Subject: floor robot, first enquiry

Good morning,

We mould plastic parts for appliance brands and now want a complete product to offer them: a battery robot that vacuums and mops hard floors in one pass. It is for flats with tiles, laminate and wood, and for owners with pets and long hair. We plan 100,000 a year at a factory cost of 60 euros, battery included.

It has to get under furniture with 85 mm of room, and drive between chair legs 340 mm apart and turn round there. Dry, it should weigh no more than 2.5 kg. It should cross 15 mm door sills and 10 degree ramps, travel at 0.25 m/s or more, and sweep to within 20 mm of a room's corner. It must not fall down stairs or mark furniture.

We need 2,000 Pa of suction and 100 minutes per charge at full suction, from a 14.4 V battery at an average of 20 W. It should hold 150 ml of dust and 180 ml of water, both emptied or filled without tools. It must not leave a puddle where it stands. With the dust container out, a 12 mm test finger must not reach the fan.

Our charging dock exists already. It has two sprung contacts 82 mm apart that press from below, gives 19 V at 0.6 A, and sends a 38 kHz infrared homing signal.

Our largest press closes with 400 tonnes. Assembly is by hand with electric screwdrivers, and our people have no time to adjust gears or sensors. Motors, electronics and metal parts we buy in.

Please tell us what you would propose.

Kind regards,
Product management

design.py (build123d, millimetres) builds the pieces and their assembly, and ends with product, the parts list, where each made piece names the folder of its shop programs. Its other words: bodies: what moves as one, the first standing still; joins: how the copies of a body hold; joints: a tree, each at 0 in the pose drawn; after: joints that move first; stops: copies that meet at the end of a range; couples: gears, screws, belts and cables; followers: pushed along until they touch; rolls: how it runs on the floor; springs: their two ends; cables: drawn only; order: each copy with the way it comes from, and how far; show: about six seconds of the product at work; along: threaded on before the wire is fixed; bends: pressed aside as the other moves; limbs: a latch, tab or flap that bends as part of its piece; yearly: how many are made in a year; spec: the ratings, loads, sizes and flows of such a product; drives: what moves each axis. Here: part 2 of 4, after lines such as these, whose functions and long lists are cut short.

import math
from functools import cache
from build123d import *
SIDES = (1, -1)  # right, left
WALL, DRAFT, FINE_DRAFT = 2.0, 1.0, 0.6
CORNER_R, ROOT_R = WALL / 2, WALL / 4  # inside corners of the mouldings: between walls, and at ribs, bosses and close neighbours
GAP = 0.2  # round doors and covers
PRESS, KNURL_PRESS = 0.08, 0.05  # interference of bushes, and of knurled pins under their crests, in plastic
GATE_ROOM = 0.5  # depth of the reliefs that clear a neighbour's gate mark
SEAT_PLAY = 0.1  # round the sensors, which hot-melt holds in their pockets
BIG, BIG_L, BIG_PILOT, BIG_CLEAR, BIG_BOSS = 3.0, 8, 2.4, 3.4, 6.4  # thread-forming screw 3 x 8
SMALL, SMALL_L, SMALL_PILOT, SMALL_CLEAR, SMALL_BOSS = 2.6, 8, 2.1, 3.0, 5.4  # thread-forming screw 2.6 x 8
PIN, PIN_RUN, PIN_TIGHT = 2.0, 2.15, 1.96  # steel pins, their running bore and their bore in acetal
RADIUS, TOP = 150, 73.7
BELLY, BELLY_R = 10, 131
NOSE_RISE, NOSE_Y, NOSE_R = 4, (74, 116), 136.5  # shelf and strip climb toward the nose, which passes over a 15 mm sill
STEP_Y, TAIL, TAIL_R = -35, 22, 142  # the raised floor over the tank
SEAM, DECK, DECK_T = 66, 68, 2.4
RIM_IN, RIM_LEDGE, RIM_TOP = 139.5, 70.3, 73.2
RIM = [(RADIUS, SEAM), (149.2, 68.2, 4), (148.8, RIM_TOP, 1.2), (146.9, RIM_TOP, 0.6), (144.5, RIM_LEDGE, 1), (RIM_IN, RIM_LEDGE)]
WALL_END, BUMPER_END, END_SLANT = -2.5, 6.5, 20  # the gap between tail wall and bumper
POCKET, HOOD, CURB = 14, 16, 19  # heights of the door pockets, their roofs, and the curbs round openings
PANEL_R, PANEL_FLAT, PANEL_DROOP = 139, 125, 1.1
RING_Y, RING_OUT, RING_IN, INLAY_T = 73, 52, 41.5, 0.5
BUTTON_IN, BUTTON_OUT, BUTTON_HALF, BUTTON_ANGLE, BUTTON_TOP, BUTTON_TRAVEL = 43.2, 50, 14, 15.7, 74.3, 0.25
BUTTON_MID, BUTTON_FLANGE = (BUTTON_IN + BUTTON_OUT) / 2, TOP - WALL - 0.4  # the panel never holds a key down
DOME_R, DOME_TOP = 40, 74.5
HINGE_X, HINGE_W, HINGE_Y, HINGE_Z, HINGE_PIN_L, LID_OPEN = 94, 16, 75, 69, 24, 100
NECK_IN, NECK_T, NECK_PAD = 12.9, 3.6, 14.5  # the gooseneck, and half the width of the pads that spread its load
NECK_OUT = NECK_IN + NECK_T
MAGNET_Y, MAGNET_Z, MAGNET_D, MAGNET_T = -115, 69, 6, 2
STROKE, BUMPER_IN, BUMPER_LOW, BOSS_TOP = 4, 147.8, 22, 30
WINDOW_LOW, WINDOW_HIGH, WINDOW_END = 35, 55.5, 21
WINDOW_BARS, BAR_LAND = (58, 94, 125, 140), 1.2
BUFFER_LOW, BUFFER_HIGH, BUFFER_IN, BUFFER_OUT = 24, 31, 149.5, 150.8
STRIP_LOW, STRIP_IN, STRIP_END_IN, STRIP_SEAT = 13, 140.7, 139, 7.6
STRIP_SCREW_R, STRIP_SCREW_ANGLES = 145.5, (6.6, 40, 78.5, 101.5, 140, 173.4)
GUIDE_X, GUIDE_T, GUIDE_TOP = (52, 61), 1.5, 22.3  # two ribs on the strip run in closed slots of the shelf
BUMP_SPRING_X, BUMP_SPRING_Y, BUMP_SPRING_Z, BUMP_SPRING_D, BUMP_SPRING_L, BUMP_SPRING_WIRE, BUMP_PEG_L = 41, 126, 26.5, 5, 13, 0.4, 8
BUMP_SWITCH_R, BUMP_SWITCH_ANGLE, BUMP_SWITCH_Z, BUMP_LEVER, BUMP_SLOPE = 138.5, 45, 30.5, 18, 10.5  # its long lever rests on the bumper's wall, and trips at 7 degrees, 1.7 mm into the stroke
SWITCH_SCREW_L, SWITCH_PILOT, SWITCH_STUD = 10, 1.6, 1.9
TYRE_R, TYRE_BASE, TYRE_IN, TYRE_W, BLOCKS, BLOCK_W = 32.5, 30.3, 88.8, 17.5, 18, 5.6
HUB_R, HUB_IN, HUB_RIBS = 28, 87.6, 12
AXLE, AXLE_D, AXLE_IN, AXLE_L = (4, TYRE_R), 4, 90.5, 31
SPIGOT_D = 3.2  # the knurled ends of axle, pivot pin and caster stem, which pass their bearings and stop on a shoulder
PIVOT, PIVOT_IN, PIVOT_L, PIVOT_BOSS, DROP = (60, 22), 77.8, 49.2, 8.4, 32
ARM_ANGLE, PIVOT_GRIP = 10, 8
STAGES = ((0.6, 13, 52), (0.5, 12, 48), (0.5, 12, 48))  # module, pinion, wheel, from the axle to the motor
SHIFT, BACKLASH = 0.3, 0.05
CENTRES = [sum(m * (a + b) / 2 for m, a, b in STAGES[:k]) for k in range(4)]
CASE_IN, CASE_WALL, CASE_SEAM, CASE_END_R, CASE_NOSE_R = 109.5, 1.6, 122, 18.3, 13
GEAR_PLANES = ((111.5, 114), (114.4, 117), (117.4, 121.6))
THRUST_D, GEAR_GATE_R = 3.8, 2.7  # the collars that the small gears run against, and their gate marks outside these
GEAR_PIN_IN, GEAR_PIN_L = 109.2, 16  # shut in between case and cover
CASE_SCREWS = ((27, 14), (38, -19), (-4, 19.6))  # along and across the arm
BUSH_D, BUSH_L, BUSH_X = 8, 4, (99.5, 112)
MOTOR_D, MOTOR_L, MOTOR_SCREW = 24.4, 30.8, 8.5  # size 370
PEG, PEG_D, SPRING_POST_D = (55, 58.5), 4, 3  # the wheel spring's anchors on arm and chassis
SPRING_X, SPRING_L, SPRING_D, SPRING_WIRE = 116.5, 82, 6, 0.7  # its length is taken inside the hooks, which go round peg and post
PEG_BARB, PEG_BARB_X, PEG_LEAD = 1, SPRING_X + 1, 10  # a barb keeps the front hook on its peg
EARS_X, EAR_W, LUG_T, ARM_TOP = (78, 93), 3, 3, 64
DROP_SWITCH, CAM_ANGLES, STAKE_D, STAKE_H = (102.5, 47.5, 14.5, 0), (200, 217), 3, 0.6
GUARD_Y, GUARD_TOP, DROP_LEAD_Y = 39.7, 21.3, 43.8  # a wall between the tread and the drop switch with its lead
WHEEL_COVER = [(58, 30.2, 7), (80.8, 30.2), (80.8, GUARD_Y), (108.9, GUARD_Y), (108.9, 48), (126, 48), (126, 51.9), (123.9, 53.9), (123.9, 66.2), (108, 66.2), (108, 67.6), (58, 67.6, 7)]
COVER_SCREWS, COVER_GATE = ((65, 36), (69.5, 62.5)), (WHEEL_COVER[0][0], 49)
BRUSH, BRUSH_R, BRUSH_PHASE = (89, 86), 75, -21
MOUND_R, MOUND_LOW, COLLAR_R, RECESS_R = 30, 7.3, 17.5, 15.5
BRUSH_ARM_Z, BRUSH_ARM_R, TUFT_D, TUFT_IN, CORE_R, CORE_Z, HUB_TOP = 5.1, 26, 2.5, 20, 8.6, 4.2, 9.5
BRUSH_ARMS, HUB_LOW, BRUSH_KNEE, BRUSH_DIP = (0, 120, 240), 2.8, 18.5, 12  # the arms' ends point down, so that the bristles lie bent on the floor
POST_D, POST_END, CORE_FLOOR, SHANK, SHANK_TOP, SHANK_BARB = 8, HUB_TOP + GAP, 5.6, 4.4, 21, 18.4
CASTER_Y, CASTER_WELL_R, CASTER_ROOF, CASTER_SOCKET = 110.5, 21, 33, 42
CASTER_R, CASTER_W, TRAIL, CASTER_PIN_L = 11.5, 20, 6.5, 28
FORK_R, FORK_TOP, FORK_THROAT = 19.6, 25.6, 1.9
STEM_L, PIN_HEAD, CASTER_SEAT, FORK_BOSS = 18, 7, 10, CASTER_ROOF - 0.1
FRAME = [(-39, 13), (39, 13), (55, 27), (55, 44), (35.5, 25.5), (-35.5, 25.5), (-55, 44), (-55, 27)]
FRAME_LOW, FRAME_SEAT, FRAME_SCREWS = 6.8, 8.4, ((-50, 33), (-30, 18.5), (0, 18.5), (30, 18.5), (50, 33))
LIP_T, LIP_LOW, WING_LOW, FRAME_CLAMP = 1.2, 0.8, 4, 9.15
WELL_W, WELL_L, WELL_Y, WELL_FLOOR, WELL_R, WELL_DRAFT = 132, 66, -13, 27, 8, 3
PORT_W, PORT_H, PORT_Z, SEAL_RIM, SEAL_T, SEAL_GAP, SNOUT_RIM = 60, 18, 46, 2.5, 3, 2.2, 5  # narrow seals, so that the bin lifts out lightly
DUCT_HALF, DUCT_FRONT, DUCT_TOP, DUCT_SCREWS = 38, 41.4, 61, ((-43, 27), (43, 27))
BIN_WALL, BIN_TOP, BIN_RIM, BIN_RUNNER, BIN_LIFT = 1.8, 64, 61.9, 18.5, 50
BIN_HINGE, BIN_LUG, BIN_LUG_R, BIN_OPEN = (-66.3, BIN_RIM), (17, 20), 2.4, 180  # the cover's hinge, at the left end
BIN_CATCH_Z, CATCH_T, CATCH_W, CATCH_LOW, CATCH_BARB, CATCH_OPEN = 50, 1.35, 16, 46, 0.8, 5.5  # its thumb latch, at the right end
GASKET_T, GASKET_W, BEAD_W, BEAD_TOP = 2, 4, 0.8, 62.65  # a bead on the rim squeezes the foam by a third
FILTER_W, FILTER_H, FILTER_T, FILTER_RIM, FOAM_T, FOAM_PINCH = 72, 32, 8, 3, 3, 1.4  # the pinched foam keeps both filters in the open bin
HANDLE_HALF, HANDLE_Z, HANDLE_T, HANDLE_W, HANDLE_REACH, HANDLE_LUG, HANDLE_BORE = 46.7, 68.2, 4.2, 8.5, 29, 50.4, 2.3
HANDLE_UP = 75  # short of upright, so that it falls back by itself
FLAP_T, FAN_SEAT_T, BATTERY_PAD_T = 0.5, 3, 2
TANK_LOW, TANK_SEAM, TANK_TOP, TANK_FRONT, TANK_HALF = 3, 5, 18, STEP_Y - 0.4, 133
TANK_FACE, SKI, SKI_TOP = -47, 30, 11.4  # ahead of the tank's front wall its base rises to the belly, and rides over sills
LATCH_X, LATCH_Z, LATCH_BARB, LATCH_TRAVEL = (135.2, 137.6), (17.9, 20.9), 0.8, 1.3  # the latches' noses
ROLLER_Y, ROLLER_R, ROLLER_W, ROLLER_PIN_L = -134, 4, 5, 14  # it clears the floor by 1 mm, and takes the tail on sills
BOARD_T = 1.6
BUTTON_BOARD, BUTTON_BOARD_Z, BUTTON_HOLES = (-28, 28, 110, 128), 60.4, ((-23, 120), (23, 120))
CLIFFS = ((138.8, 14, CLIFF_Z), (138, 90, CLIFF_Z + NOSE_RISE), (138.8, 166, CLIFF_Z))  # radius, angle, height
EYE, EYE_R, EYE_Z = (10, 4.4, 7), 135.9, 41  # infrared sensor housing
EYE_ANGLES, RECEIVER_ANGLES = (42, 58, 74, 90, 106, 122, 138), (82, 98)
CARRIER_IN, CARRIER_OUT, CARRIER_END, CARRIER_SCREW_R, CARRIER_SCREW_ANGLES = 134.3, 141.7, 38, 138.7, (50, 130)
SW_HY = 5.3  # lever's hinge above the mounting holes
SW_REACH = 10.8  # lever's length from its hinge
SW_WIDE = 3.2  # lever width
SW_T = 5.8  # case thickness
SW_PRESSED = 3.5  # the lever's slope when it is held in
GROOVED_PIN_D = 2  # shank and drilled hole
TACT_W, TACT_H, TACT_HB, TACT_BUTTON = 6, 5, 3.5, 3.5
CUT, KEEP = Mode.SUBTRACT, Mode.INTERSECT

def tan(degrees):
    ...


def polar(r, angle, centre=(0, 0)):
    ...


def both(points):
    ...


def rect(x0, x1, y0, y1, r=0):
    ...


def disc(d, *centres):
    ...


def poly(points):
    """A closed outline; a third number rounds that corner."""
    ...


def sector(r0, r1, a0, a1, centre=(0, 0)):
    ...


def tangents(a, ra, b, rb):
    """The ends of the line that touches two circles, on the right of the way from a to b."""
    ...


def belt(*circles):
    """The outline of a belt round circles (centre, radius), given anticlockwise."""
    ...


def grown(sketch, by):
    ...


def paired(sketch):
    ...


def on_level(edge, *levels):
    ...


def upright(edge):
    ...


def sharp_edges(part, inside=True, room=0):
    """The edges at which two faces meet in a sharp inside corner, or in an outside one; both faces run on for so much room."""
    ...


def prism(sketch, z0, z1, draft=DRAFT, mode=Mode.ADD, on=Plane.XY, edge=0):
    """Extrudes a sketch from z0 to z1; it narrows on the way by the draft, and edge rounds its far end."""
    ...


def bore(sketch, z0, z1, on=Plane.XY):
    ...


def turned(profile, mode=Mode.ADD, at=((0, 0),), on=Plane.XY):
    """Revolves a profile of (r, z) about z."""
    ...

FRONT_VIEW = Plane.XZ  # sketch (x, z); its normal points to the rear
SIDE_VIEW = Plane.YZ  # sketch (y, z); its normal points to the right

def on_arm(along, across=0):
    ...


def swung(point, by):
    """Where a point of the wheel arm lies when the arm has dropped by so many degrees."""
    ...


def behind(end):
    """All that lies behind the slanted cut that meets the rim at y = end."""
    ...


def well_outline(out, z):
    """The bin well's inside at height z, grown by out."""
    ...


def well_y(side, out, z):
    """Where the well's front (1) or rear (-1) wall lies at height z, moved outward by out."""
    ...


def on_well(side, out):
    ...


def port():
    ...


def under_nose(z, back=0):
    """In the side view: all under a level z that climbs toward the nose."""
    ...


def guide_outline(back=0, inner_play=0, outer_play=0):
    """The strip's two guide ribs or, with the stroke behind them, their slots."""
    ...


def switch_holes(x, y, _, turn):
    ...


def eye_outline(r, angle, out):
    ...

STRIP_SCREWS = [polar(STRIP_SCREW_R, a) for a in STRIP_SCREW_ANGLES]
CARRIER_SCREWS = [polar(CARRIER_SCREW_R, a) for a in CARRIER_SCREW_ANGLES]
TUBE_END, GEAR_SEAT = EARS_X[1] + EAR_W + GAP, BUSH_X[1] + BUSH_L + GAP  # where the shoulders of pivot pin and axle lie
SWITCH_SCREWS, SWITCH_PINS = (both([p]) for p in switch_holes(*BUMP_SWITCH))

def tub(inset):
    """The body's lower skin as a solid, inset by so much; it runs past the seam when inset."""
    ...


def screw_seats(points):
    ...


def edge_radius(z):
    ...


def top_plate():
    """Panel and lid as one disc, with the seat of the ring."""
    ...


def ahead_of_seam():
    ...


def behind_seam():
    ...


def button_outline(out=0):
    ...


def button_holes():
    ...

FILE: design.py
def gooseneck():
    axis = (HINGE_Y, HINGE_Z)
    link = Pos(*axis) * Rot(0, 0, 180 + LID_OPEN) * (rect(0, 2 * NECK_OUT, -NECK_T / 2, NECK_T / 2) & disc(2 * NECK_OUT))  # level when the lid is open
    root = rect(HINGE_Y - NECK_OUT, HINGE_Y - NECK_IN, HINGE_Z, TOP - WALL + 0.5)
    with BuildSketch(mode=Mode.PRIVATE) as neck:
        add([sector(NECK_IN, NECK_OUT, 180, 180 + LID_OPEN, axis), link, root, disc(4.8, axis)])
        fillet(neck.vertices().sort_by_distance((*polar(NECK_IN, 170 + LID_OPEN, axis), 0))[0], 1.5)
    return neck.sketch


def make_lid():
    under, apex = TOP - WALL, (0, -PANEL_R, DOME_TOP - DOME_R)
    with BuildPart() as dome:  # the finger lift
        with Locations(apex):
            Sphere(DOME_R, rotation=(90, 0, 0))
        turned([(0, under + 0.3), (edge_radius(under + 0.3), under + 0.3), (edge_radius(TOP + 2), TOP + 2), (0, TOP + 2)], KEEP)
    with BuildPart() as lid:
        top_plate()
        add(dome.part)
        with Locations(apex):
            Sphere(DOME_R - 1.4, rotation=(90, 0, 0), mode=CUT)
        prism(paired(rect(HINGE_X - NECK_PAD, HINGE_X + NECK_PAD, 44, 70)), under + 0.5, HINGE_Z + NECK_T / 2)  # pads at the necks' roots
        prism(behind_seam(), DECK, TOP + 2, 0, KEEP)
        prism(disc(2 * PANEL_FLAT) & rect(-160, 160, -160, 56), under + 0.1, under - 0.5, 30)
        ribs = paired(sector(131, 132.2, -82, 22) + rect(74, 75.2, -108, 50)) + rect(-75, 75, 30, 31.2) + rect(-75, 75, -60, -58.8)
        prism(ribs, under + 0.5, DECK + 0.3, FINE_DRAFT)
        prism(disc(MAGNET_D + 2.6, (0, MAGNET_Y)), under + 0.5, MAGNET_Z)
        bore(disc(MAGNET_D + 0.1, (0, MAGNET_Y)), DECK, MAGNET_Z + MAGNET_T)
        for s in SIDES:
            prism(gooseneck(), s * (HINGE_X - HINGE_W / 2), s * (HINGE_X + HINGE_W / 2), FINE_DRAFT, on=SIDE_VIEW)
        bore(disc(PIN_RUN, (HINGE_Y, HINGE_Z)), -RADIUS, RADIUS, SIDE_VIEW)
    return lid.part


def ring_outline():
    return disc(2 * RING_OUT, (0, RING_Y)) - disc(2 * RING_IN, (0, RING_Y))


def front_ring_outline():
    return (ring_outline() & ahead_of_seam()) - button_holes()


def rear_ring_outline():
    return ring_outline() & behind_seam()


def flat_piece(outline, thickness):
    with BuildPart() as piece:
        prism(outline, 0, thickness, 0)
    return piece.part


def make_front_ring():
    return flat_piece(front_ring_outline(), INLAY_T)


def make_rear_ring():
    return flat_piece(rear_ring_outline(), INLAY_T)


def make_button():
    with BuildPart() as button:
        prism(button_outline(), BUTTON_FLANGE, BUTTON_TOP)
        chamfer(button.faces().sort_by(Axis.Z)[-1].edges(), 0.25)
        prism(button_outline(0.9), BUTTON_FLANGE, BUTTON_FLANGE - 1)
        prism(disc(3.4, (0, BUTTON_MID)), BUTTON_FLANGE - 1, BUTTON_BOARD_Z + BOARD_T + TACT_H)
    return button.part


# ---------------------------------------------------------------- bumper
def band(low, high, section, play=0):
    """A band round the bumper with round ends; section: its profile of (r, z)."""
    with BuildPart() as piece:
        turned(section)
        prism(rect(WINDOW_END + play, 200, low + play, high - play, (high - low) / 2 - play - 0.05), -160, 160, 0, KEEP, SIDE_VIEW)
    return piece.part


def square_band(r0, r1):
    return [(r0, 15), (r1, 15), (r1, 60), (r0, 60)]


def window_gate_room():
    return rect(-2, 2, BUMPER_IN - 1, RADIUS - 0.5)


def bumper_boss(at, angle):
    """A screw boss, tied into the wall with round corners."""
    tie, wall = polar(5, 90 if abs(at[0]) < 60 else angle, at), BUMPER_IN + 0.03
    with BuildSketch(mode=Mode.PRIVATE) as boss:
        add([belt((at, SMALL_BOSS / 2), (tie, SMALL_BOSS / 2)), sector(wall, wall + 8, angle - 2, angle + 2)])
        fillet([v for v in boss.vertices() if abs(math.hypot(v.X, v.Y) - wall) < 0.01 and math.dist((v.X, v.Y), at) < SMALL_BOSS - 1], CORNER_R)
    return boss.sketch


def bar_tips():
    """The outer bars behind the window meet it at a slant: their tips are cut back to a land."""
    return paired(Sketch() + [rect(x - 1.5, x + 1.5, math.sqrt(BUMPER_IN ** 2 - (x - 1.5 + BAR_LAND) ** 2), math.sqrt(BUMPER_IN ** 2 - (x - 2) ** 2)) for x in WINDOW_BARS[2:]])


@cache
def make_bumper():
    with BuildPart() as ribs:
        bars = Sketch() + [rect(x - 1.5, x + 1.5, math.sqrt((BUMPER_IN - 1.8) ** 2 - x ** 2), 160) for x in WINDOW_BARS]
        prism(paired(bars) & disc(2 * BUMPER_IN), WINDOW_LOW - 2, WINDOW_HIGH + 2, 0)
        bore(bar_tips(), WINDOW_LOW, WINDOW_HIGH)
    with BuildPart() as fittings:
        for at, angle in zip(STRIP_SCREWS, STRIP_SCREW_ANGLES):
            prism(bumper_boss(at, angle), BOSS_TOP, BUMPER_LOW)
        face, grip = -BUMP_SPRING_Y - BUMP_SPRING_L, BUMP_SPRING_D / 2 - BUMP_SPRING_WIRE + 0.03  # each peg grips its spring's last coil and guides the rest
        peg = [(0, -RADIUS), (3.2, -RADIUS), (2.8, face), (grip, face), (grip - 0.15, face + 1.5), (grip - 0.5, face + BUMP_PEG_L - 1), (0.8, face + BUMP_PEG_L), (0, face + BUMP_PEG_L)]
        turned(peg, at=both([(BUMP_SPRING_X, BUMP_SPRING_Z)]), on=FRONT_VIEW)
        turned([(0, 15), (BUMPER_IN + 1, 15), (BUMPER_IN + 1, 60), (0, 60)], KEEP)
    with BuildPart() as bumper:
        turned([(RADIUS, BUMPER_LOW), *RIM, (RIM_IN, DECK + 0.8), (BUMPER_IN, DECK + GAP, CORNER_R), (BUMPER_IN, BOSS_TOP), (BUMPER_IN + 0.1, BUMPER_LOW)])
        bore(behind(BUMPER_END), 0, TOP + 1)
        bore(paired(poly([(RADIUS - 0.9, BUMPER_END), (RADIUS + 0.6, BUMPER_END), (RADIUS + 0.6, BUMPER_END + 1.5)])), 0, TOP + 1)  # blunts the ends' outer edges
        add([band(WINDOW_LOW, WINDOW_HIGH, square_band(140, 160)), band(BUFFER_LOW, BUFFER_HIGH, square_band(BUFFER_IN, 160))], mode=CUT)
        add([ribs.part, fittings.part])
        pegs = [Vector(s * BUMP_SPRING_X, math.sqrt(BUMPER_IN ** 2 - BUMP_SPRING_X ** 2), BUMP_SPRING_Z) for s in SIDES]
        fillet([e for e in sharp_edges(bumper.part, room=1) if any((e @ 0.5 - root).length < 3.5 for root in pegs)], ROOT_R)
        bore(window_gate_room(), WINDOW_HIGH, WINDOW_HIGH + GATE_ROOM)
        bore(disc(SMALL_PILOT, *STRIP_SCREWS), BUMPER_LOW - 1, BOSS_TOP - 1.5)
    return bumper.part


def make_front_window():
    mid = (WINDOW_LOW + WINDOW_HIGH) / 2
    lens = [(BUMPER_IN, mid), (BUMPER_IN + 0.12, mid - 11), (RADIUS - 0.12, mid - 11), (RADIUS, mid), (RADIUS - 0.12, mid + 11), (BUMPER_IN + 0.12, mid + 11)]
    return band(WINDOW_LOW, WINDOW_HIGH, lens, 0.1)


def make_buffer_strip():
    crown = [(BUFFER_IN, BUFFER_LOW), (RADIUS, BUFFER_LOW), (BUFFER_OUT, BUFFER_LOW + 1.5), (BUFFER_OUT, BUFFER_HIGH - 1.5), (RADIUS, BUFFER_HIGH), (BUFFER_IN, BUFFER_HIGH)]
    return band(BUFFER_LOW, BUFFER_HIGH, crown, 0.1)

def make_bumper_strip():
    with BuildPart() as channel:
        turned([(0, STRIP_LOW), (BUMPER_IN, STRIP_LOW), (BUMPER_IN + 0.2, BUMPER_LOW), (0, BUMPER_LOW)])
        bore(under_nose(STRIP_LOW + WALL), -160, 160, SIDE_VIEW)
        prism(disc(STRIP_SEAT - 0.2, *STRIP_SCREWS), BUMPER_LOW, STRIP_LOW, -DRAFT, CUT)
        fillet(sharp_edges(channel.part, inside=False).filter_by(upright), CORNER_R)
        fillet([e for e in sharp_edges(channel.part, inside=False) if not on_level(e, BUMPER_LOW)], ROOT_R)  # the shelf comes close to these
    lobes = paired(poly([(STRIP_END_IN - 1.2, 19, 3), (STRIP_END_IN, 0), (RADIUS, 0), (RADIUS, 23)]))
    with BuildPart() as strip:
        turned([(0, STRIP_LOW - 1), (149.4, STRIP_LOW - 1), (RADIUS, BUMPER_LOW), (0, BUMPER_LOW)])
        bore(under_nose(STRIP_LOW), -160, 160, SIDE_VIEW)
        fillet([e for e in strip.edges().filter_by(GeomType.LINE, reverse=True) if e.center().Z < BUMPER_LOW - 1], 1.8)
        add(channel.part, mode=CUT)
        bore(disc(2 * STRIP_IN) - lobes, 0, SEAM)
        prism(guide_outline(), STRIP_LOW + NOSE_RISE + 1, GUIDE_TOP + 0.5, FINE_DRAFT)
        prism(behind(BUMPER_END), BUMPER_LOW + 1, 0, -DRAFT, CUT)
        bore(Sketch() + [Rot(0, 0, a) * rect(130, 144.5, -13.5, 13.5, 2) for _, a, _ in CLIFFS], 0, SEAM)  # clear of the cliff sensors
        x, y = BRUSH
        bore(paired(belt(((x - 0.6, y - 1), COLLAR_R + 0.6), ((x + 0.4, y + STROKE), COLLAR_R + 0.6))), 0, SEAM)
        bore(rect(-0.3, 0.3, 140, 160), 0, STRIP_LOW + NOSE_RISE + 0.3)  # the line across its middle
        prism(disc(5.4, *STRIP_SCREWS), STRIP_LOW - 1, BUMPER_LOW - WALL, FINE_DRAFT, CUT)
        bore(disc(SMALL_CLEAR, *STRIP_SCREWS), 0, SEAM)
    return strip.part


def make_sensor_carrier():
    with BuildPart() as carrier:
        turned([(CARRIER_IN, EYE_Z - WALL), (CARRIER_OUT, EYE_Z - WALL), (CARRIER_OUT - 0.04, EYE_Z), (EYE_R - 0.2, EYE_Z, 0.7), (EYE_R - 0.3, EYE_Z + 5), (CARRIER_IN + 0.1, EYE_Z + 5)])
        prism(sector(CARRIER_IN - 2, CARRIER_OUT + 2, CARRIER_END, 180 - CARRIER_END), EYE_Z - WALL, EYE_Z + 5, DRAFT, KEEP)
        angles = EYE_ANGLES + RECEIVER_ANGLES
        prism(Sketch() + [eye_outline(EYE_R, a, 1.1) for a in angles], EYE_Z, EYE_Z + 1.9)
        bore(Sketch() + [eye_outline(EYE_R, a, SEAT_PLAY) for a in angles], EYE_Z, SEAM)
        seat = BUMP_SWITCH_Z + SW_T  # the bump switches hang under it
        prism(disc(4.6, *SWITCH_SCREWS) + disc(3.4, *SWITCH_PINS), EYE_Z - WALL, seat)
        fillet([e for e in sharp_edges(carrier.part) if on_level(e, EYE_Z - WALL)], ROOT_R)
        prism(disc(SWITCH_STUD, *SWITCH_PINS), seat, seat - 3, 0)
        bore(disc(SMALL_CLEAR, *CARRIER_SCREWS) + disc(SWITCH_PILOT, *SWITCH_SCREWS), 0, SEAM)
    return carrier.part


# ---------------------------------------------------------------- wheel modules; their pieces are drawn with z along the axle, pointing outboard
def case_outline():
    return belt((AXLE, CASE_END_R), (PIVOT, PIVOT_BOSS / 2), (on_arm(CENTRES[3]), CASE_NOSE_R))


def case_screws():
    return [on_arm(*p) for p in CASE_SCREWS]


def gear_pins():
    return [on_arm(u) for u in CENTRES[2:0:-1]]


def gate_track(pin):
    return disc(2 * GEAR_GATE_R + 2.4, pin) - disc(THRUST_D, pin)


def spring_lug():
    return belt((PEG, PEG_D / 2 + 1.5), ((PEG[0] - 1, PEG[1] - 8), 5.5))


def stop_horn():
    """Its back meets the deck when the arm is up, its nose the curb of the well when the wheel hangs."""
    tip, throat = (swung((y, CURB), -DROP) for y in (-20, -16.6))
    return poly([throat, tip, (tip[0] + 1.2, ARM_TOP), (7, ARM_TOP), (14, 46), (1.5, 47.5), (1.5, 55.5)])


def switch_cam():
    """Holds the drop switch in over a step; it lets go when the wheel hangs about 18 mm down, and leaves its lever at 27."""
    lever_edge = (DROP_SWITCH[1] + SW_HY + SW_REACH * math.sin(math.radians(SW_PRESSED)) + 0.14, DROP_SWITCH[2] + (SW_T + SW_WIDE) / 2)
    return sector(3, math.dist(lever_edge, PIVOT), *CAM_ANGLES, PIVOT)


def case_room():
    bosses = disc(SMALL_BOSS + 0.1, *case_screws()) + disc(PIVOT_BOSS + 1, PIVOT)
    with BuildSketch(mode=Mode.PRIVATE) as room:
        add(grown(case_outline(), -CASE_WALL) - bosses)
        fillet([v for v in room.vertices() if bosses.distance_to(v) < 0.01], CORNER_R + GAP)
    return room.sketch


@cache
def make_right_gear_case():
    floor, motor = CASE_IN + CASE_WALL, on_arm(CENTRES[3])
    with BuildPart() as case:
        prism(case_outline() + disc(SMALL_BOSS, *case_screws()), CASE_SEAM, CASE_IN, FINE_DRAFT)
        prism(case_room(), CASE_SEAM, floor, FINE_DRAFT, CUT, edge=CASE_WALL / 2)
        bore(disc(5.2, *[on_arm(CENTRES[3], s * MOTOR_SCREW) for s in SIDES]), floor, floor + 1)  # flats under the heads of the motor's screws
        prism(disc(BUSH_D + 3.6, AXLE), CASE_IN, BUSH_X[0])
        prism(disc(BUSH_D + 3.6, AXLE), floor, BUSH_X[1] + BUSH_L)
        fillet([e for e in sharp_edges(case.part) if math.dist(tuple(e @ 0.5)[:2], AXLE) < BUSH_D], CASE_WALL / 2)
        prism(disc(PIVOT_BOSS - 0.4, PIVOT), CASE_IN, TUBE_END, FINE_DRAFT)
        prism(switch_cam(), CASE_IN, CASE_IN - 4, FINE_DRAFT)
        prism(spring_lug() + stop_horn() - grown(case_outline(), -0.8), CASE_IN + LUG_T, CASE_IN)
        prism(disc(PEG_D, PEG), PEG_BARB_X, CASE_IN + LUG_T, -FINE_DRAFT)
        prism(belt((PEG, PEG_D / 2), ((PEG[0] + PEG_BARB, PEG[1]), PEG_D / 2)), PEG_BARB_X, PEG_BARB_X + CASE_WALL, PEG_LEAD)
        fillet([e for e in sharp_edges(case.part) if on_level(e, CASE_IN + LUG_T)], CASE_WALL / 2)
        seat = (BUSH_D - PRESS) / 2
        for mouth, inward in ((BUSH_X[0], 1), (BUSH_X[1] + BUSH_L, -1)):
            turned([(r, mouth + inward * depth) for r, depth in ((0, 0), (seat + 0.2, 0), (seat, 1.1), (seat, BUSH_L), (0, BUSH_L))], CUT, [AXLE])
        prism(disc(AXLE_D + 1.6, AXLE), CASE_IN + 1, BUSH_X[1], -DRAFT, CUT)
        prism(disc(AXLE_D + 1.6, AXLE), CASE_IN + 1, BUSH_X[0] + BUSH_L, -DRAFT, CUT)
        bore(disc(6.3, motor) + disc(2.8, on_arm(CENTRES[3], MOTOR_SCREW), on_arm(CENTRES[3], -MOTOR_SCREW)), BUSH_X[0], CASE_SEAM)
        prism(disc(4.2, *gear_pins()), CASE_IN, GEAR_PIN_IN - 0.6)
        bore(disc(PIN + 0.03, *gear_pins()), GEAR_PIN_IN, CASE_SEAM)
        prism(gate_track(gear_pins()[0]), floor, floor - GATE_ROOM, 5, CUT)
        grip, step = (SPIGOT_D - KNURL_PRESS) / 2, TUBE_END + PIVOT_GRIP
        turned([(0, TUBE_END), (grip + 0.2, TUBE_END), (grip, TUBE_END + 0.5), (grip, step), (0, step)], CUT, [PIVOT])
        prism(disc(SPIGOT_D + 0.8, PIVOT), CASE_SEAM, step, FINE_DRAFT, CUT)
        prism(disc(SMALL_PILOT + 0.05, *case_screws()), CASE_SEAM, CASE_SEAM - 7, FINE_DRAFT, CUT)
    return case.part


def mirrored(part, plane):
    with BuildPart() as other:
        add(part)
        mirror(about=plane, mode=Mode.REPLACE)
    return other.part


def make_left_gear_case():
    return mirrored(make_right_gear_case(), Plane.XY)


@cache
def make_right_gear_cover():
    with BuildPart() as cover:
        prism(case_outline() + disc(SMALL_BOSS, *case_screws()), CASE_SEAM, CASE_SEAM + CASE_WALL)
        lip = grown(case_outline(), -CASE_WALL - 0.1) - grown(case_outline(), -CASE_WALL - 1.2)
        prism(lip - disc(SMALL_BOSS + 5, *case_screws()) - disc(PIVOT_BOSS + 6, PIVOT) - disc(2 * CASE_END_R + 2, AXLE), CASE_SEAM, CASE_SEAM - 1, 0)
        prism(disc(4.6, *gear_pins()), CASE_SEAM + CASE_WALL, GEAR_PIN_IN + GEAR_PIN_L + 0.7)
        prism(disc(2.6, on_arm(CENTRES[3])), CASE_SEAM, GEAR_PLANES[1][0] + 1.6)  # keeps the pinion on the motor's shaft
        bore(disc(PIN + 0.03, *gear_pins()), CASE_IN, GEAR_PIN_IN + GEAR_PIN_L + 0.1)
        prism(gate_track(gear_pins()[1]), CASE_SEAM, CASE_SEAM + GATE_ROOM, 5, CUT)
        bore(disc(SMALL_CLEAR, *case_screws()) + disc(SPIGOT_D + 0.15, PIVOT), CASE_IN, CASE_SEAM + 5)
    return cover.part


def make_left_gear_cover():
    return mirrored(make_right_gear_cover(), Plane.XY)


def arm_room():
    """Room for the lower edge of the hanging arm."""
    a, b, _ = tangents(swung(AXLE, DROP), CASE_END_R + 0.6, PIVOT, PIVOT_BOSS / 2 + 0.6)
    return poly([a, b, (b[0], 40), (a[0], 40)])


def ear_slot():
    """The outer ear carries the weight; fore and aft the pin is held by the inner ear and the chassis' fork, 46 mm apart."""
    return belt(*[((PIVOT[0] + s * 0.3, PIVOT[1]), AXLE_D / 2 + 0.08) for s in SIDES])


@cache
def wheel_cover(tip_d, tip_h):
    """The right one; the studs for the drop switch end in tips of this size."""
    outline = poly(WHEEL_COVER)
    with BuildPart() as rim:
        run = poly([(50, 20), (78, 20), (78, 35), (70, 35), (70, 60), (106, 60), (106, 70), (50, 70)])
        prism((grown(outline, -0.2) - grown(outline, -1.7)) & run, BELLY - 2, POCKET, FINE_DRAFT)
        add(tub(WALL * 0.75), mode=KEEP)
    with BuildPart() as ears:
        prism(belt((PIVOT, PIVOT_BOSS / 2), ((PIVOT[0], BELLY), 5.5)), 60, 110, 0, on=SIDE_VIEW)
        prism(Sketch() + [rect(x - 0.1, x + EAR_W + 0.1, 40, 80) for x in EARS_X], BELLY - 1, 40, FINE_DRAFT, KEEP)
        add(tub(WALL * 0.75), mode=KEEP)
    with BuildPart() as cover:
        add(tub(0))
        add(tub(WALL), mode=CUT)
        prism(outline, CURB, 0, 0.5, KEEP)
        add([rim.part, ears.part])
        prism(rect(EARS_X[0] + 1, EARS_X[1] + 1, PIVOT[0] - 0.8, PIVOT[0] + 0.8), BELLY + 0.5, PIVOT[1] - 5)
        bore(arm_room(), CASE_IN - 0.6, 130, SIDE_VIEW)
        prism(rect(81.2, CASE_IN - 0.8, GUARD_Y + 0.1, GUARD_Y + 1.7), BELLY + 1, GUARD_TOP, FINE_DRAFT)
        x, y, z, _ = DROP_SWITCH
        prism(rect(89, 90.6, GUARD_Y + 1, DROP_LEAD_Y + 2.6), BELLY + 1, GUARD_TOP - 1, FINE_DRAFT)  # comb for the switch's lead
        prism(rect(88, 92, DROP_LEAD_Y - 1.15, DROP_LEAD_Y + 1.15), GUARD_TOP, z + SW_T / 2 - 0.6, FINE_DRAFT, CUT)
        studs = switch_holes(*DROP_SWITCH)
        prism(disc(3.4, *studs) + rect(x - 5, x + 5, y + 3, y + 4.3), BELLY + 1, z)  # seat of the drop switch
        prism(disc(SWITCH_STUD, *studs), z, z + SW_T, 0)
        prism(disc(tip_d, *studs), z + SW_T, z + SW_T + tip_h, 0)
        bore(disc(AXLE_D + 0.15, PIVOT), 60, 110, SIDE_VIEW)
        bore(ear_slot(), EARS_X[1] - 1, 110, SIDE_VIEW)
        screw_seats(COVER_SCREWS)
    return cover.part


def make_right_wheel_cover():
    return wheel_cover(STAKE_D, STAKE_H)  # heat-staked over the switch


def make_left_wheel_cover():
    return mirrored(make_right_wheel_cover(), Plane.YZ)


def gear_outline(module, teeth, shift):
    """Involute teeth of 20 degrees, one of them on +x."""
    pitch = module * teeth / 2
    base, root, tip = pitch * math.cos(math.radians(20)), pitch + module * (shift - 1.25), pitch + module * (shift + (0.85 if shift > 0 else 1))

    def involute(r):
        angle = math.acos(min(base / r, 1))
        return math.tan(angle) - angle

    def half(r):
        return math.degrees((module * (math.pi / 2 + 2 * shift * tan(20)) - BACKLASH) / (2 * pitch) + involute(pitch) - involute(r))

    start = max(base, root)
    radii = (start, start + 0.4 * (tip - start), tip)
    with BuildLine(mode=Mode.PRIVATE) as tooth:
        for s in SIDES:
            ThreePointArc(*[polar(r, s * half(r)) for r in radii])
            if root < start:
                Line(polar(root, s * half(start)), polar(start, s * half(start)))
        Line(polar(tip, -half(tip)), polar(tip, half(tip)))
        Line(polar(root, half(start)), polar(root, 360 / teeth - half(start)))
    return Sketch([Face(Wire([edge.rotate(Axis.Z, 360 * k / teeth) for k in range(teeth) for edge in tooth.edges()]))])


def pinion(stage):
    return gear_outline(*STAGES[stage][:2], SHIFT)


def gear_wheel(stage):
    return gear_outline(STAGES[stage][0], STAGES[stage][2], -SHIFT)


def flatted(d):
    return disc(d) - rect(d / 2 - 0.4, d, -d, d)


def make_motor_pinion():
    with BuildPart() as gear:
        prism(pinion(2), GEAR_PLANES[0][0], GEAR_PLANES[1][0] + 1, 0)
        bore(flatted(PIN_TIGHT), CASE_IN, CASE_SEAM)
    return gear.part


def make_first_gear():
    with BuildPart() as gear:
        prism(gear_wheel(2), *GEAR_PLANES[0], 0)
        prism(pinion(1), GEAR_PLANES[0][1], GEAR_PLANES[2][0], 0)
        prism(disc(4.2), GEAR_PLANES[2][0], CASE_SEAM - GAP)
        prism(disc(2 * GEAR_GATE_R + 1.6), GEAR_PLANES[0][0], CASE_IN + CASE_WALL + 0.1)
        bore(disc(PIN_RUN), CASE_IN, CASE_SEAM)
    return gear.part


def make_second_gear():
    with BuildPart() as gear:
        prism(gear_wheel(1), *GEAR_PLANES[1], 0)
        prism(pinion(0), GEAR_PLANES[1][1], CASE_SEAM - GAP, 0)
        prism(disc(4.4), GEAR_PLANES[1][0], CASE_IN + CASE_WALL + 0.1)
        bore(disc(PIN_RUN), CASE_IN, CASE_SEAM)
    return gear.part


def make_output_gear():
    low, high = GEAR_PLANES[2]
    with BuildPart() as gear:
        prism(gear_wheel(0), low, high, 0)
        prism(disc(24.6) - disc(8), high, low + 2.2, 3, CUT)
        prism(disc(8), low, GEAR_SEAT)
        seat = (SPIGOT_D - KNURL_PRESS) / 2
        turned([(0, GEAR_SEAT), (seat + 0.2, GEAR_SEAT), (seat, low), (seat, high), (0, high)], CUT)  # its teeth are in mesh before the knurl bites
    return gear.part


@cache
def hub_rim():
    """What the tyre is moulded on: a drum with ribs that carry the torque."""
    end = TYRE_IN + TYRE_W
    with BuildPart() as rim:
        prism(disc(2 * HUB_R + 0.2), TYRE_IN, end, FINE_DRAFT)
        prism(Sketch() + [Rot(0, 0, 360 * k / HUB_RIBS) * rect(HUB_R - 1, HUB_R + 0.8, -1, 1) for k in range(HUB_RIBS)], TYRE_IN, end - 3, FINE_DRAFT)
    return rim.part


def make_wheel_hub():
    end, mouth, seat = TYRE_IN + TYRE_W, BUSH_X[0] - GAP, (AXLE_D - KNURL_PRESS) / 2
    with BuildPart() as hub:
        turned([(0, HUB_IN), (HUB_R + 0.9, HUB_IN), (HUB_R + 1, TYRE_IN), (0, TYRE_IN)])
        add(hub_rim())
        turned([(0, end), (HUB_R - 1.7, end), (HUB_R - 1.9, HUB_IN + WALL, 1), (0, HUB_IN + WALL)], CUT)
        prism(disc(8.4), HUB_IN + 1, mouth)
        prism(Sketch() + [Rot(0, 0, a) * rect(1 - HUB_R, HUB_R - 1, -0.7, 0.7) for a in (0, 60, 120)], HUB_IN + 1, BUSH_X[0] - 2, FINE_DRAFT)
        bore(disc(47) - disc(45), HUB_IN - 1, HUB_IN + 0.3)
        turned([(0, AXLE_IN), (seat, AXLE_IN), (seat, mouth - 0.6), (seat + 0.3, mouth), (0, mouth)], CUT)  # the axle is pressed to its floor
    return hub.part


def make_tyre():
    mid = TYRE_IN + TYRE_W / 2
    block = poly([(TYRE_BASE - 1, -BLOCK_W / 2 - 0.5), (TYRE_R + 1, -BLOCK_W / 2 + 0.3), (TYRE_R + 1, BLOCK_W / 2 - 0.3), (TYRE_BASE - 1, BLOCK_W / 2 + 0.5)]) & disc(2 * TYRE_R)
    with BuildPart() as tyre:
        for row, end in enumerate((TYRE_IN, TYRE_IN + TYRE_W)):
            prism(disc(2 * TYRE_BASE) + [Rot(0, 0, 360 * (k + row / 2) / BLOCKS) * block for k in range(BLOCKS)], mid, end, FINE_DRAFT)
        add(hub_rim(), mode=CUT)
    return tyre.part


def pin_profile(d, length, head=0, shoulder=0):
    """A pin along z from 0, with lead-ins; a head, if it has one, lies below 0, and beyond a shoulder it goes on as a spigot."""
    start = [(0, -1.2), (head / 2, -1.2), (head / 2, 0), (d / 2, 0)] if head else [(0, 0), (d / 2 - 0.3, 0), (d / 2, 0.3)]
    step, end = ([(d / 2, shoulder), (SPIGOT_D / 2, shoulder)], SPIGOT_D / 2) if shoulder else ([], d / 2)
    return [*start, *step, (end, length - 0.3), (end - 0.3, length), (0, length)]


def make_pin(*sizes):
    with BuildPart() as pin:
        turned(pin_profile(*sizes))
    return pin.part


AXLE_SIZES = (AXLE_D, AXLE_L, 0, GEAR_SEAT - AXLE_IN)
PIVOT_SIZES = (AXLE_D, PIVOT_L, PIN_HEAD, TUBE_END - PIVOT_IN)
STEM_SIZES = (AXLE_D, STEM_L, PIN_HEAD, CASTER_SOCKET + GAP - FORK_BOSS)


def make_axle():
    return make_pin(*AXLE_SIZES)


def make_pivot_pin():
    return make_pin(*PIVOT_SIZES)


def make_caster_stem():
    return make_pin(*STEM_SIZES)


def make_caster_pin():
    return make_pin(PIN, CASTER_PIN_L)


def tube(outer, inner, length):
    return flat_piece(disc(outer) - disc(inner), length)


def make_wheel_spring():
    return tube(SPRING_D, SPRING_D - 2 * SPRING_WIRE, SPRING_L)


def make_bumper_spring():
    return tube(BUMP_SPRING_D, BUMP_SPRING_D - 2 * BUMP_SPRING_WIRE, BUMP_SPRING_L)


# ---------------------------------------------------------------- side brushes and caster
def hexagon(r):
    return poly([(*polar(r, a), 2) for a in range(30, 390, 60)])


def make_brush_core():
    half = SHANK / 2
    barb = poly([(half - 1, SHANK_BARB - 0.1), (half - 0.1, SHANK_BARB - 0.1), (half + 0.65, SHANK_BARB + 0.35), (half + 0.65, SHANK_BARB + 0.6), (half - 0.3, SHANK_TOP - 0.2),
                 (half - 1, SHANK_TOP - 0.2)])  # its back stands at 60 degrees: about 10 N pull it off
    with BuildPart() as core:
        prism(hexagon(CORE_R), HUB_TOP, CORE_Z, FINE_DRAFT)
        prism(hexagon(CORE_R - 1.6), HUB_TOP, CORE_FLOOR, DRAFT, CUT)
        prism(paired(rect(0.7, half + 0.7, -half - 0.5, half + 0.5)), CORE_FLOOR, HUB_TOP, FINE_DRAFT)
        prism(paired(rect(0.8, half, -half, half)), HUB_TOP, SHANK_TOP, FINE_DRAFT)  # the split square shank clicks into the post
        prism(paired(barb), -1, 1, 0, on=FRONT_VIEW)
    return core.part


def brush_arm(angle, dip=0):
    """z runs outward from an arm's knee."""
    return Plane((*polar(BRUSH_KNEE, angle), BRUSH_ARM_Z), x_dir=(*polar(1, angle + 90), 0), z_dir=(*polar(1, angle), -tan(dip)))


def make_brush_hub():
    """Moulded over the core and the roots of the tufts."""
    sleeve = BRUSH_ARM_R - BRUSH_KNEE
    with BuildPart() as hub:
        turned([(0, HUB_LOW), (9.6, HUB_LOW, 1), (10.6, 4.6), (11.2, 7.5), (13.6, 7.9), (13.7, HUB_TOP), (0, HUB_TOP)])
        for angle in BRUSH_ARMS:
            prism(disc(3.8), 9 - BRUSH_KNEE, 0.7, 0, on=brush_arm(angle))
            prism(rect(-1.6, 1.6, 0, 2.9), 10 - BRUSH_KNEE, 13.4 - BRUSH_KNEE, 0, on=brush_arm(angle))  # ties the arm to the flange
            turned([(0, -0.4), (1.5, -0.4), (2.3, 0.6), (2.2, sleeve + 1), (0, sleeve + 1)], on=brush_arm(angle, BRUSH_DIP))
            bore(disc(6, (0, -sleeve * tan(BRUSH_DIP))), sleeve, sleeve + 3, brush_arm(angle))
            bore(disc(TUFT_D), TUFT_IN - BRUSH_KNEE, sleeve + 2, brush_arm(angle, BRUSH_DIP))
        prism(hexagon(CORE_R), HUB_TOP, CORE_Z, FINE_DRAFT, CUT)
    return hub.part


def make_tuft():
    """A straight bundle of nylon bristles, which the floor bends up by 7 mm at its end; drawn so, as eight strands."""
    root, count, thick = BRUSH_ARM_R + 1, 8, 1.4
    comb = [(root - 0.8, -1)]
    for k in range(count):
        y = (k - (count - 1) / 2) * 1.5
        comb += [(BRUSH_R, y - 0.45), (BRUSH_R, y + 0.45), (root + 14, (y + 0.75) * 0.4)]
    comb[-1] = (root - 0.8, 1)
    lands = BRUSH_KNEE + (BRUSH_ARM_Z - thick / 2) / tan(BRUSH_DIP)
    under = [(BRUSH_KNEE, BRUSH_ARM_Z - thick / 2), (lands, 0, 100), (BRUSH_R + 1, 0)]
    with BuildPart() as tuft:
        prism(poly(comb), -1, BRUSH_ARM_Z, 0)
        prism(poly(under + [(x, z + thick, *r) for x, z, *r in under[::-1]]), -10, 10, 0, KEEP, FRONT_VIEW)
        prism(disc(TUFT_D), TUFT_IN - BRUSH_KNEE, root + 0.5 - BRUSH_KNEE, 0, on=brush_arm(0, BRUSH_DIP))
    return tuft.part


def make_caster_fork():
    half, roof, seat = CASTER_W / 2 + 0.4, FORK_TOP - 1.6, (SPIGOT_D - KNURL_PRESS) / 2
    slot = rect(-half, half, -30, CASTER_R - TRAIL + 0.9, 3)

    def notch(throat):  # the wheel is prised out through it
        return poly([(s * w - TRAIL, z) for s, side in zip(SIDES, (1, -1)) for w, z in [(throat / 2, CASTER_R), (throat / 2, CASTER_R - 0.6), (1.5, 5)][::side]])

    with BuildPart() as core:
        turned([(0, 7.1), (11.3, 7.1, 5), (17.7, 14.8, 8), (18, roof + 3), (0, roof + 3)])
        prism(grown(slot, 1.9), 0, FORK_TOP, FINE_DRAFT, CUT)
        prism(rect(-20, 20, -TRAIL - 2.5, -TRAIL + 2.5), 0, CASTER_R + 2.5, DRAFT, CUT)  # ribs round the pin
    with BuildPart() as fork:
        turned([(0, 5.5), (12, 5.5, 6.5), (19.3, 14.3, 9.5), (FORK_R, FORK_TOP), (0, FORK_TOP)])  # its bowl slides up a sill
        add(core.part, mode=CUT)
        prism(slot, 0, roof, FINE_DRAFT, CUT)
        prism(disc(8.4), roof + 1, FORK_BOSS)
        turned([(0, roof - 1), (seat, roof - 1), (seat, FORK_BOSS - 0.8), (seat + 0.2, FORK_BOSS), (0, FORK_BOSS)], CUT)
        bore(disc(PIN_RUN, (-TRAIL, CASTER_R)) + notch(FORK_THROAT), -25, 25, SIDE_VIEW)
        for s in SIDES:  # only the cheeks grip the pin
            bore(notch(PIN_RUN - 0.05), s * (half + 1.9), s * 25, SIDE_VIEW)
    return fork.part


def make_caster_wheel():
    half = CASTER_W / 2
    with BuildPart() as wheel:
        with BuildSketch(Plane.XZ):
            with BuildLine():
                crown = ThreePointArc((8.9, -half + 0.5), (CASTER_R, 0), (8.9, half - 0.5))
                side = [(8.1, half - 0.5), (8, 0.8), (2.8, 0.8), (2.6, half), (1.45, half), (1.35, CASTER_SEAT / 2 + 0.4), (PIN_TIGHT / 2, CASTER_SEAT / 2)]
                Polyline(crown @ 1, *side, *[(r, -z) for r, z in side[::-1]], crown @ 0)
            make_face()
        revolve(axis=Axis.Z)
    return wheel.part


# ---------------------------------------------------------------- air path
def scraper_outline(back):
    """The lip's line along the frame's front edge, from back behind it to its own front face."""
    (x1, y1), (x0, y0) = FRAME[3], FRAME[4]
    line = [(-x1, y1), (-x0, y0), (x0, y0), (x1, y1)]
    return poly([(x, y + LIP_T * (1.35 if abs(x) > x0 else 1)) for x, y in line] + [(x, y - back * (0.2 if abs(x) > x0 else 1)) for x, y in line[::-1]])


def scraper_bead(play=0):
    return rect(-24 - play, 24 + play, FRAME[4][1] - 2.9 - play, FRAME[4][1] - 1.9 + play)


def make_mouth_frame():
    with BuildPart() as frame:
        prism(poly(FRAME), FRAME_CLAMP, FRAME_LOW, 3)
        prism(poly(FRAME) - grown(scraper_outline(3), 0.1), FRAME_CLAMP, BELLY, 0)
        bore(scraper_bead(0.05), BELLY - 1.9, BELLY)
        prism(disc(5.4, *FRAME_SCREWS), FRAME_LOW - 1, FRAME_SEAT, DRAFT, CUT)
        bore(disc(SMALL_CLEAR, *FRAME_SCREWS), 0, POCKET)
    return frame.part


def make_scraper():
    x = FRAME[4][0]
    with BuildPart() as scraper:
        prism(scraper_outline(0), BELLY, LIP_LOW)
        bore(paired(poly([(x, 0), (x + 4, WING_LOW), (70, WING_LOW), (70, 0)])), -60, 0, FRONT_VIEW)  # the wings clear the bristles
        prism(scraper_outline(3), BELLY, BELLY - 1, 0)  # flange, clamped by the frame
        prism(scraper_bead(), BELLY - 1, BELLY - 1.8)
    return scraper.part


def make_duct():
    def side(inset, low):
        top, face = DUCT_TOP - inset, WALL + SEAL_GAP + inset
        return poly([(well_y(1, face, low), low), (DUCT_FRONT - inset + (CURB - low) * tan(DRAFT), low), (DUCT_FRONT - inset - (top - CURB) * tan(DRAFT), top, 13 - inset), (well_y(1, face, top), top)])

    with BuildPart() as room:
        prism(side(WALL, CURB - 1), -50, 50, 0, on=SIDE_VIEW)
        prism(rect(WALL - DUCT_HALF, DUCT_HALF - WALL, 0, 60), CURB - 1, DUCT_TOP, DRAFT, KEEP)
        fillet([e for e in sharp_edges(room.part, inside=False) if not on_level(e, CURB - 1)], CORNER_R)
    with BuildPart() as duct:
        prism(side(0, CURB), -50, 50, 0, on=SIDE_VIEW)
        prism(rect(-DUCT_HALF, DUCT_HALF, 0, 60), CURB, DUCT_TOP + 1, DRAFT, KEEP)
        fillet([e for e in sharp_edges(duct.part, inside=False) if not on_level(e, CURB)], CORNER_R + 0.5)
        prism(belt(*[(p, 3.6) for p in DUCT_SCREWS]), CURB, CURB + WALL)
        fillet([e for e in sharp_edges(duct.part) if on_level(e, CURB + WALL)], CORNER_R)
        add(room.part, mode=CUT)
        bore(disc(BIG_CLEAR, *DUCT_SCREWS), 0, SEAM)
        bore(port(), -well_y(1, WALL + SEAL_GAP + WALL, DUCT_TOP), 0, FRONT_VIEW)
    return duct.part


def seal_outline():
    w, h = PORT_W / 2, PORT_H / 2
    return rect(-w - SEAL_RIM, w + SEAL_RIM, -h - SEAL_RIM, h + SEAL_RIM, 4) - rect(-w, w, -h, h, 2)


def make_air_seal():
    return flat_piece(seal_outline(), SEAL_T)


BIN_IN = -SEAL_GAP - BIN_WALL
FILTER_FACE = BIN_IN - SEAL_GAP - FILTER_T  # its seal is squeezed against the bin's rear wall
FILTER_PLACE = on_well(-1, FILTER_FACE).location * Pos(0, -0.75)
FILTER_FOOT, FILTER_HEAD = ((FILTER_PLACE * Pos(0, s * FILTER_H / 2)).position for s in (-1, 1))


BIN_END, COVER_TOP = WELL_W / 2 - SEAL_GAP - (DECK - BIN_TOP) * tan(WELL_DRAFT), BIN_TOP + BIN_WALL


def beside_hinge(near, far):
    """Two strips across the cover's hinge, so far from the bin's middle."""
    return Sketch() + [rect(-80, 1 - BIN_END, WELL_Y + s * near, WELL_Y + s * far) for s in SIDES]

def make_dust_bin():
    floor, half, (x, z) = WELL_FLOOR + BIN_WALL, FILTER_W / 2 + 0.1, BIN_HINGE
    with BuildPart() as guides:  # for the filters
        y = FILTER_FOOT.Y + FOAM_T - FOAM_PINCH
        prism(paired(rect(half, half + 2, well_y(-1, 0, BIN_RIM), y + 1.7) + rect(half - 3, half + 1, y, y + 1.7)), floor - 0.5, BIN_RIM - 5.5, 0.5)
        prism(rect(5 - half, half - 5, FILTER_FOOT.Y - 0.15, FILTER_FOOT.Y + 2.1), floor - 0.5, floor + 3, 10)
        prism(well_outline(BIN_IN + 0.8, BIN_RIM), BIN_RIM, WELL_FLOOR + 1, WELL_DRAFT, KEEP, edge=CORNER_R + 0.8)
    with BuildPart() as runners:  # they centre it in the well
        prism(paired(rect(39, 41, -60, 40)) + [rect(-80, 80, WELL_Y + s * BIN_RUNNER - 1, WELL_Y + s * BIN_RUNNER + 1) for s in SIDES], BIN_RIM, WELL_FLOOR, FINE_DRAFT)
        prism(well_outline(-GAP, BIN_RIM), BIN_RIM, WELL_FLOOR, WELL_DRAFT, KEEP, edge=CORNER_R + 0.5)
    with BuildPart() as lugs:
        prism(beside_hinge(*BIN_LUG), z, z - 8, FINE_DRAFT)
        prism(beside_hinge(*BIN_LUG), z, z + 3, 0)
        prism(belt((BIN_HINGE, BIN_LUG_R), ((1.2 - BIN_END, z - 5), 0.4)) + rect(x, 0.8 - BIN_END, z - 2, z), -60, 60, 0, KEEP, FRONT_VIEW)
    with BuildPart() as dust_bin:
        prism(well_outline(-SEAL_GAP, BIN_RIM), BIN_RIM, WELL_FLOOR, WELL_DRAFT, edge=CORNER_R + BIN_WALL)
        add(runners.part)
        prism(well_outline(BIN_IN, BIN_RIM), BIN_RIM, floor, WELL_DRAFT, CUT, edge=CORNER_R)
        add(guides.part)
        fillet([e for e in sharp_edges(dust_bin.part) if (e @ 0.5).Z > WELL_FLOOR + 1], ROOT_R)
        prism(well_outline(BIN_IN + 0.2 + BEAD_W, BIN_RIM) - well_outline(BIN_IN + 0.2, BIN_RIM), BIN_RIM, BEAD_TOP, 5)
        add(lugs.part)
        root, tip = BIN_END - 1.5, BIN_END + 0.25 + CATCH_BARB
        prism(poly([(root, BIN_CATCH_Z), (tip, BIN_CATCH_Z), (tip, BIN_CATCH_Z + 0.5), (root, BIN_CATCH_Z + 4.5)]), -WELL_Y - 3, -WELL_Y + 3, 0, on=FRONT_VIEW)
        bore(port() + disc(GROOVED_PIN_D, BIN_HINGE), -60, 60, FRONT_VIEW)
    return dust_bin.part


def catch_window():
    return rect(WELL_Y - 3.3, WELL_Y + 3.3, BIN_CATCH_Z, BIN_CATCH_Z + 3)


def make_bin_cover():
    y, z, (hinge_x, hinge_z) = FILTER_HEAD.Y, FILTER_HEAD.Z, BIN_HINGE
    inner, outer, front = BIN_END + 0.1, BIN_END + 0.1 + CATCH_T, well_y(1, -SEAL_GAP - GASKET_W - 0.5, BIN_TOP)
    with BuildPart() as noses:  # they hold the filter down and press it on its seal
        prism(poly([(y - 5, BIN_TOP), (y - 4.9, z + GAP), (y, z + GAP), (y + 0.05, z - 1), (y + 1.6, z - 2.8), (y + 6, z - 2.8), (y + 6, BIN_TOP)]), -30, 30, 0, on=SIDE_VIEW)
        prism(Sketch() + [rect(x - 0.7, x + 0.7, -60, 0) for x in (-24, 0, 24)], BIN_TOP, z - 3, DRAFT, KEEP)
    with BuildPart() as knuckles:  # their heels meet the bin's wall when the cover lies right back
        heel = 2 * hinge_x + BIN_END - (BIN_TOP + COVER_TOP - 2 * hinge_z) * tan(WELL_DRAFT)
        prism(disc(4.4, BIN_HINGE) + rect(hinge_x - 2.2, hinge_x + 2.2, hinge_z, BIN_TOP) + rect(heel, 1 - BIN_END, BIN_TOP, COVER_TOP), -60, 60, 0, on=FRONT_VIEW)
        prism(beside_hinge(BIN_LUG[0] - 5.5, BIN_LUG[0] - GAP), COVER_TOP, hinge_z - 3, 0, KEEP)
    with BuildPart() as cover:
        prism(well_outline(-SEAL_GAP, BIN_TOP), BIN_TOP, COVER_TOP)
        frame = rect(7 - BIN_END, BIN_END - 7, y + FOAM_T + 0.6, front, 3)
        prism(frame - grown(frame, -1.3), BIN_TOP, BIN_TOP - 7, FINE_DRAFT)  # ribs: between hinge and latch the gasket bows it 0.2 mm
        prism(rect(7.6 - BIN_END, BIN_END - 7.6, WELL_Y - 0.7, WELL_Y + 0.7), BIN_TOP, BIN_TOP - 10, FINE_DRAFT)
        add([noses.part, knuckles.part])
        for s in SIDES:  # skirts, which take the filter's push
            edge = well_y(s, -SEAL_GAP, BIN_TOP)
            prism(rect(-37, 37, edge - s, edge + s * (0.1 + CATCH_T)), BIN_TOP, COVER_TOP, 0)
            prism(rect(-37, 37, edge + s * 0.1, edge + s * (0.1 + CATCH_T)), BIN_TOP, BIN_RIM - 2, 3)
        prism(rect(BIN_END - 1, outer, WELL_Y - CATCH_W / 2, WELL_Y + CATCH_W / 2), BIN_TOP, COVER_TOP, 0)  # latch, with a lip for the thumb
        prism(rect(inner, outer, WELL_Y - CATCH_W / 2, WELL_Y + CATCH_W / 2), BIN_TOP, CATCH_LOW + 1, FINE_DRAFT)
        lip = poly([(inner + 0.3, CATCH_LOW + 1), (outer + 0.2, CATCH_LOW), (outer + 2.4, CATCH_LOW), (outer + 2.4, CATCH_LOW + 1.1), (inner + 0.3, CATCH_LOW + 2.2)])
        prism(lip, -WELL_Y - CATCH_W / 2 + 0.3, -WELL_Y + CATCH_W / 2 - 0.3, 0, on=FRONT_VIEW)
        bore(catch_window(), BIN_END, 80, SIDE_VIEW)
        bore(disc(HANDLE_BORE, BIN_HINGE), -60, 60, FRONT_VIEW)
        prism(paired(rect(HANDLE_HALF + 0.3, HANDLE_LUG, WELL_Y - 3, WELL_Y + 3)), COVER_TOP, HANDLE_Z + 2.6, FINE_DRAFT)
        prism(disc(3, *both([(20, WELL_Y - HANDLE_REACH + 3)])), COVER_TOP, HANDLE_Z - HANDLE_T / 2)
        bore(disc(GROOVED_PIN_D, (WELL_Y, HANDLE_Z)), -60, 60, SIDE_VIEW)
    return cover.part


def handle_heel():
    """Its tip meets the cover when the handle is up."""
    r = HANDLE_T / 2
    reach = (HANDLE_Z - COVER_TOP + r * math.cos(math.radians(HANDLE_UP))) / math.sin(math.radians(HANDLE_UP))
    return poly([(WELL_Y, HANDLE_Z), (WELL_Y + r, HANDLE_Z), (WELL_Y + reach - 0.3, HANDLE_Z + r - 1), (WELL_Y + reach, HANDLE_Z + r), (WELL_Y, HANDLE_Z + r)])


def make_bin_handle():
    y, inner = WELL_Y - HANDLE_REACH, HANDLE_HALF - HANDLE_W
    bail = (rect(-HANDLE_HALF, HANDLE_HALF, y, 40, 14) - rect(-inner, inner, y + HANDLE_W, 50, 8)) & rect(-60, 60, -60, WELL_Y)
    with BuildPart() as handle:
        prism(bail, HANDLE_Z - HANDLE_T / 2, HANDLE_Z + HANDLE_T / 2, 0)
        fillet([e for e in handle.edges().filter_by(Axis.Z, reverse=True) if e.center().Y < WELL_Y - 1], 1.5)
        for s in SIDES:
            prism(disc(HANDLE_T, (WELL_Y, HANDLE_Z)) + handle_heel(), s * inner, s * HANDLE_HALF, 0, on=SIDE_VIEW)
        bore(disc(HANDLE_BORE, (WELL_Y, HANDLE_Z)), -60, 60, SIDE_VIEW)
    return handle.part


def gasket_outline():
    return well_outline(-SEAL_GAP, BIN_TOP) - well_outline(-SEAL_GAP - GASKET_W, BIN_TOP)


def filter_rim():
    w, h = FILTER_W / 2, FILTER_H / 2
    return rect(-w, w, -h, h, 1) - rect(FILTER_RIM - w, w - FILTER_RIM, FILTER_RIM - h, h - FILTER_RIM, 1)


def foam_outline():
    return rect(-FILTER_W / 2, FILTER_W / 2, FILTER_RIM - FILTER_H / 2, FILTER_H / 2 - FILTER_RIM, 1)


def flap_outline():
    return rect(-PORT_W / 2 - 2, PORT_W / 2 + 2, -PORT_H / 2 - 2, PORT_H / 2 + 6, 2)


def battery_pad_outline():
    return rect(-25, 25, -12, 12, 2)


def fan_seat_outline():
    return disc(36) - disc(22)


def make_bin_gasket():
    return flat_piece(gasket_outline(), GASKET_T)


def make_filter_seal():
    return flat_piece(filter_rim(), SEAL_T)


def make_foam_filter():
    return flat_piece(foam_outline(), FOAM_T)


def make_inlet_flap():
    return flat_piece(flap_outline(), FLAP_T)


def make_battery_pad():
    return flat_piece(battery_pad_outline(), BATTERY_PAD_T)


def make_fan_seat():
    return flat_piece(fan_seat_outline(), FAN_SEAT_T)


# ---------------------------------------------------------------- mop module
def tank_outline(inset=0, front=TANK_FACE):
    return disc(2 * (RADIUS - inset)) & rect(inset - TANK_HALF, TANK_HALF - inset, -160, front - inset, 2)


def ski_y(z, off=0):
    """Where the ramp under the tank's front lies at height z; off: so far under it."""
    return TANK_FRONT - (BELLY - z) / tan(SKI) + off / math.sin(math.radians(SKI))


def under_ski():
    return poly([(ski_y(0), 0), (0, 0), (0, BELLY + 1), (ski_y(BELLY + 1), BELLY + 1)])


def over_ski():
    root = TANK_FACE + GAP
    return poly([(-200, TANK_SEAM), (root, TANK_SEAM), (root + 0.1, TANK_SEAM + 0.7), (ski_y(SKI_TOP, -WALL), SKI_TOP), (0, SKI_TOP), (0, 40), (-200, 40)])


def roller_pocket(out):
    return rect(-9 - out, 9 + out, ROLLER_Y - 7 - out, ROLLER_Y + 7 + out)


def latch_nose(root):
    """From y = root forward through the chassis' step, behind which its barb catches."""
    (inner, outer), catch = LATCH_X, STEP_Y + WALL + GAP
    barb = outer + GAP + LATCH_BARB
    return poly([(inner, root), (outer, root), (outer, catch), (barb, catch), (barb, catch + 0.4), (outer - 0.3, catch + 2.2), (inner, catch + 2.2)])
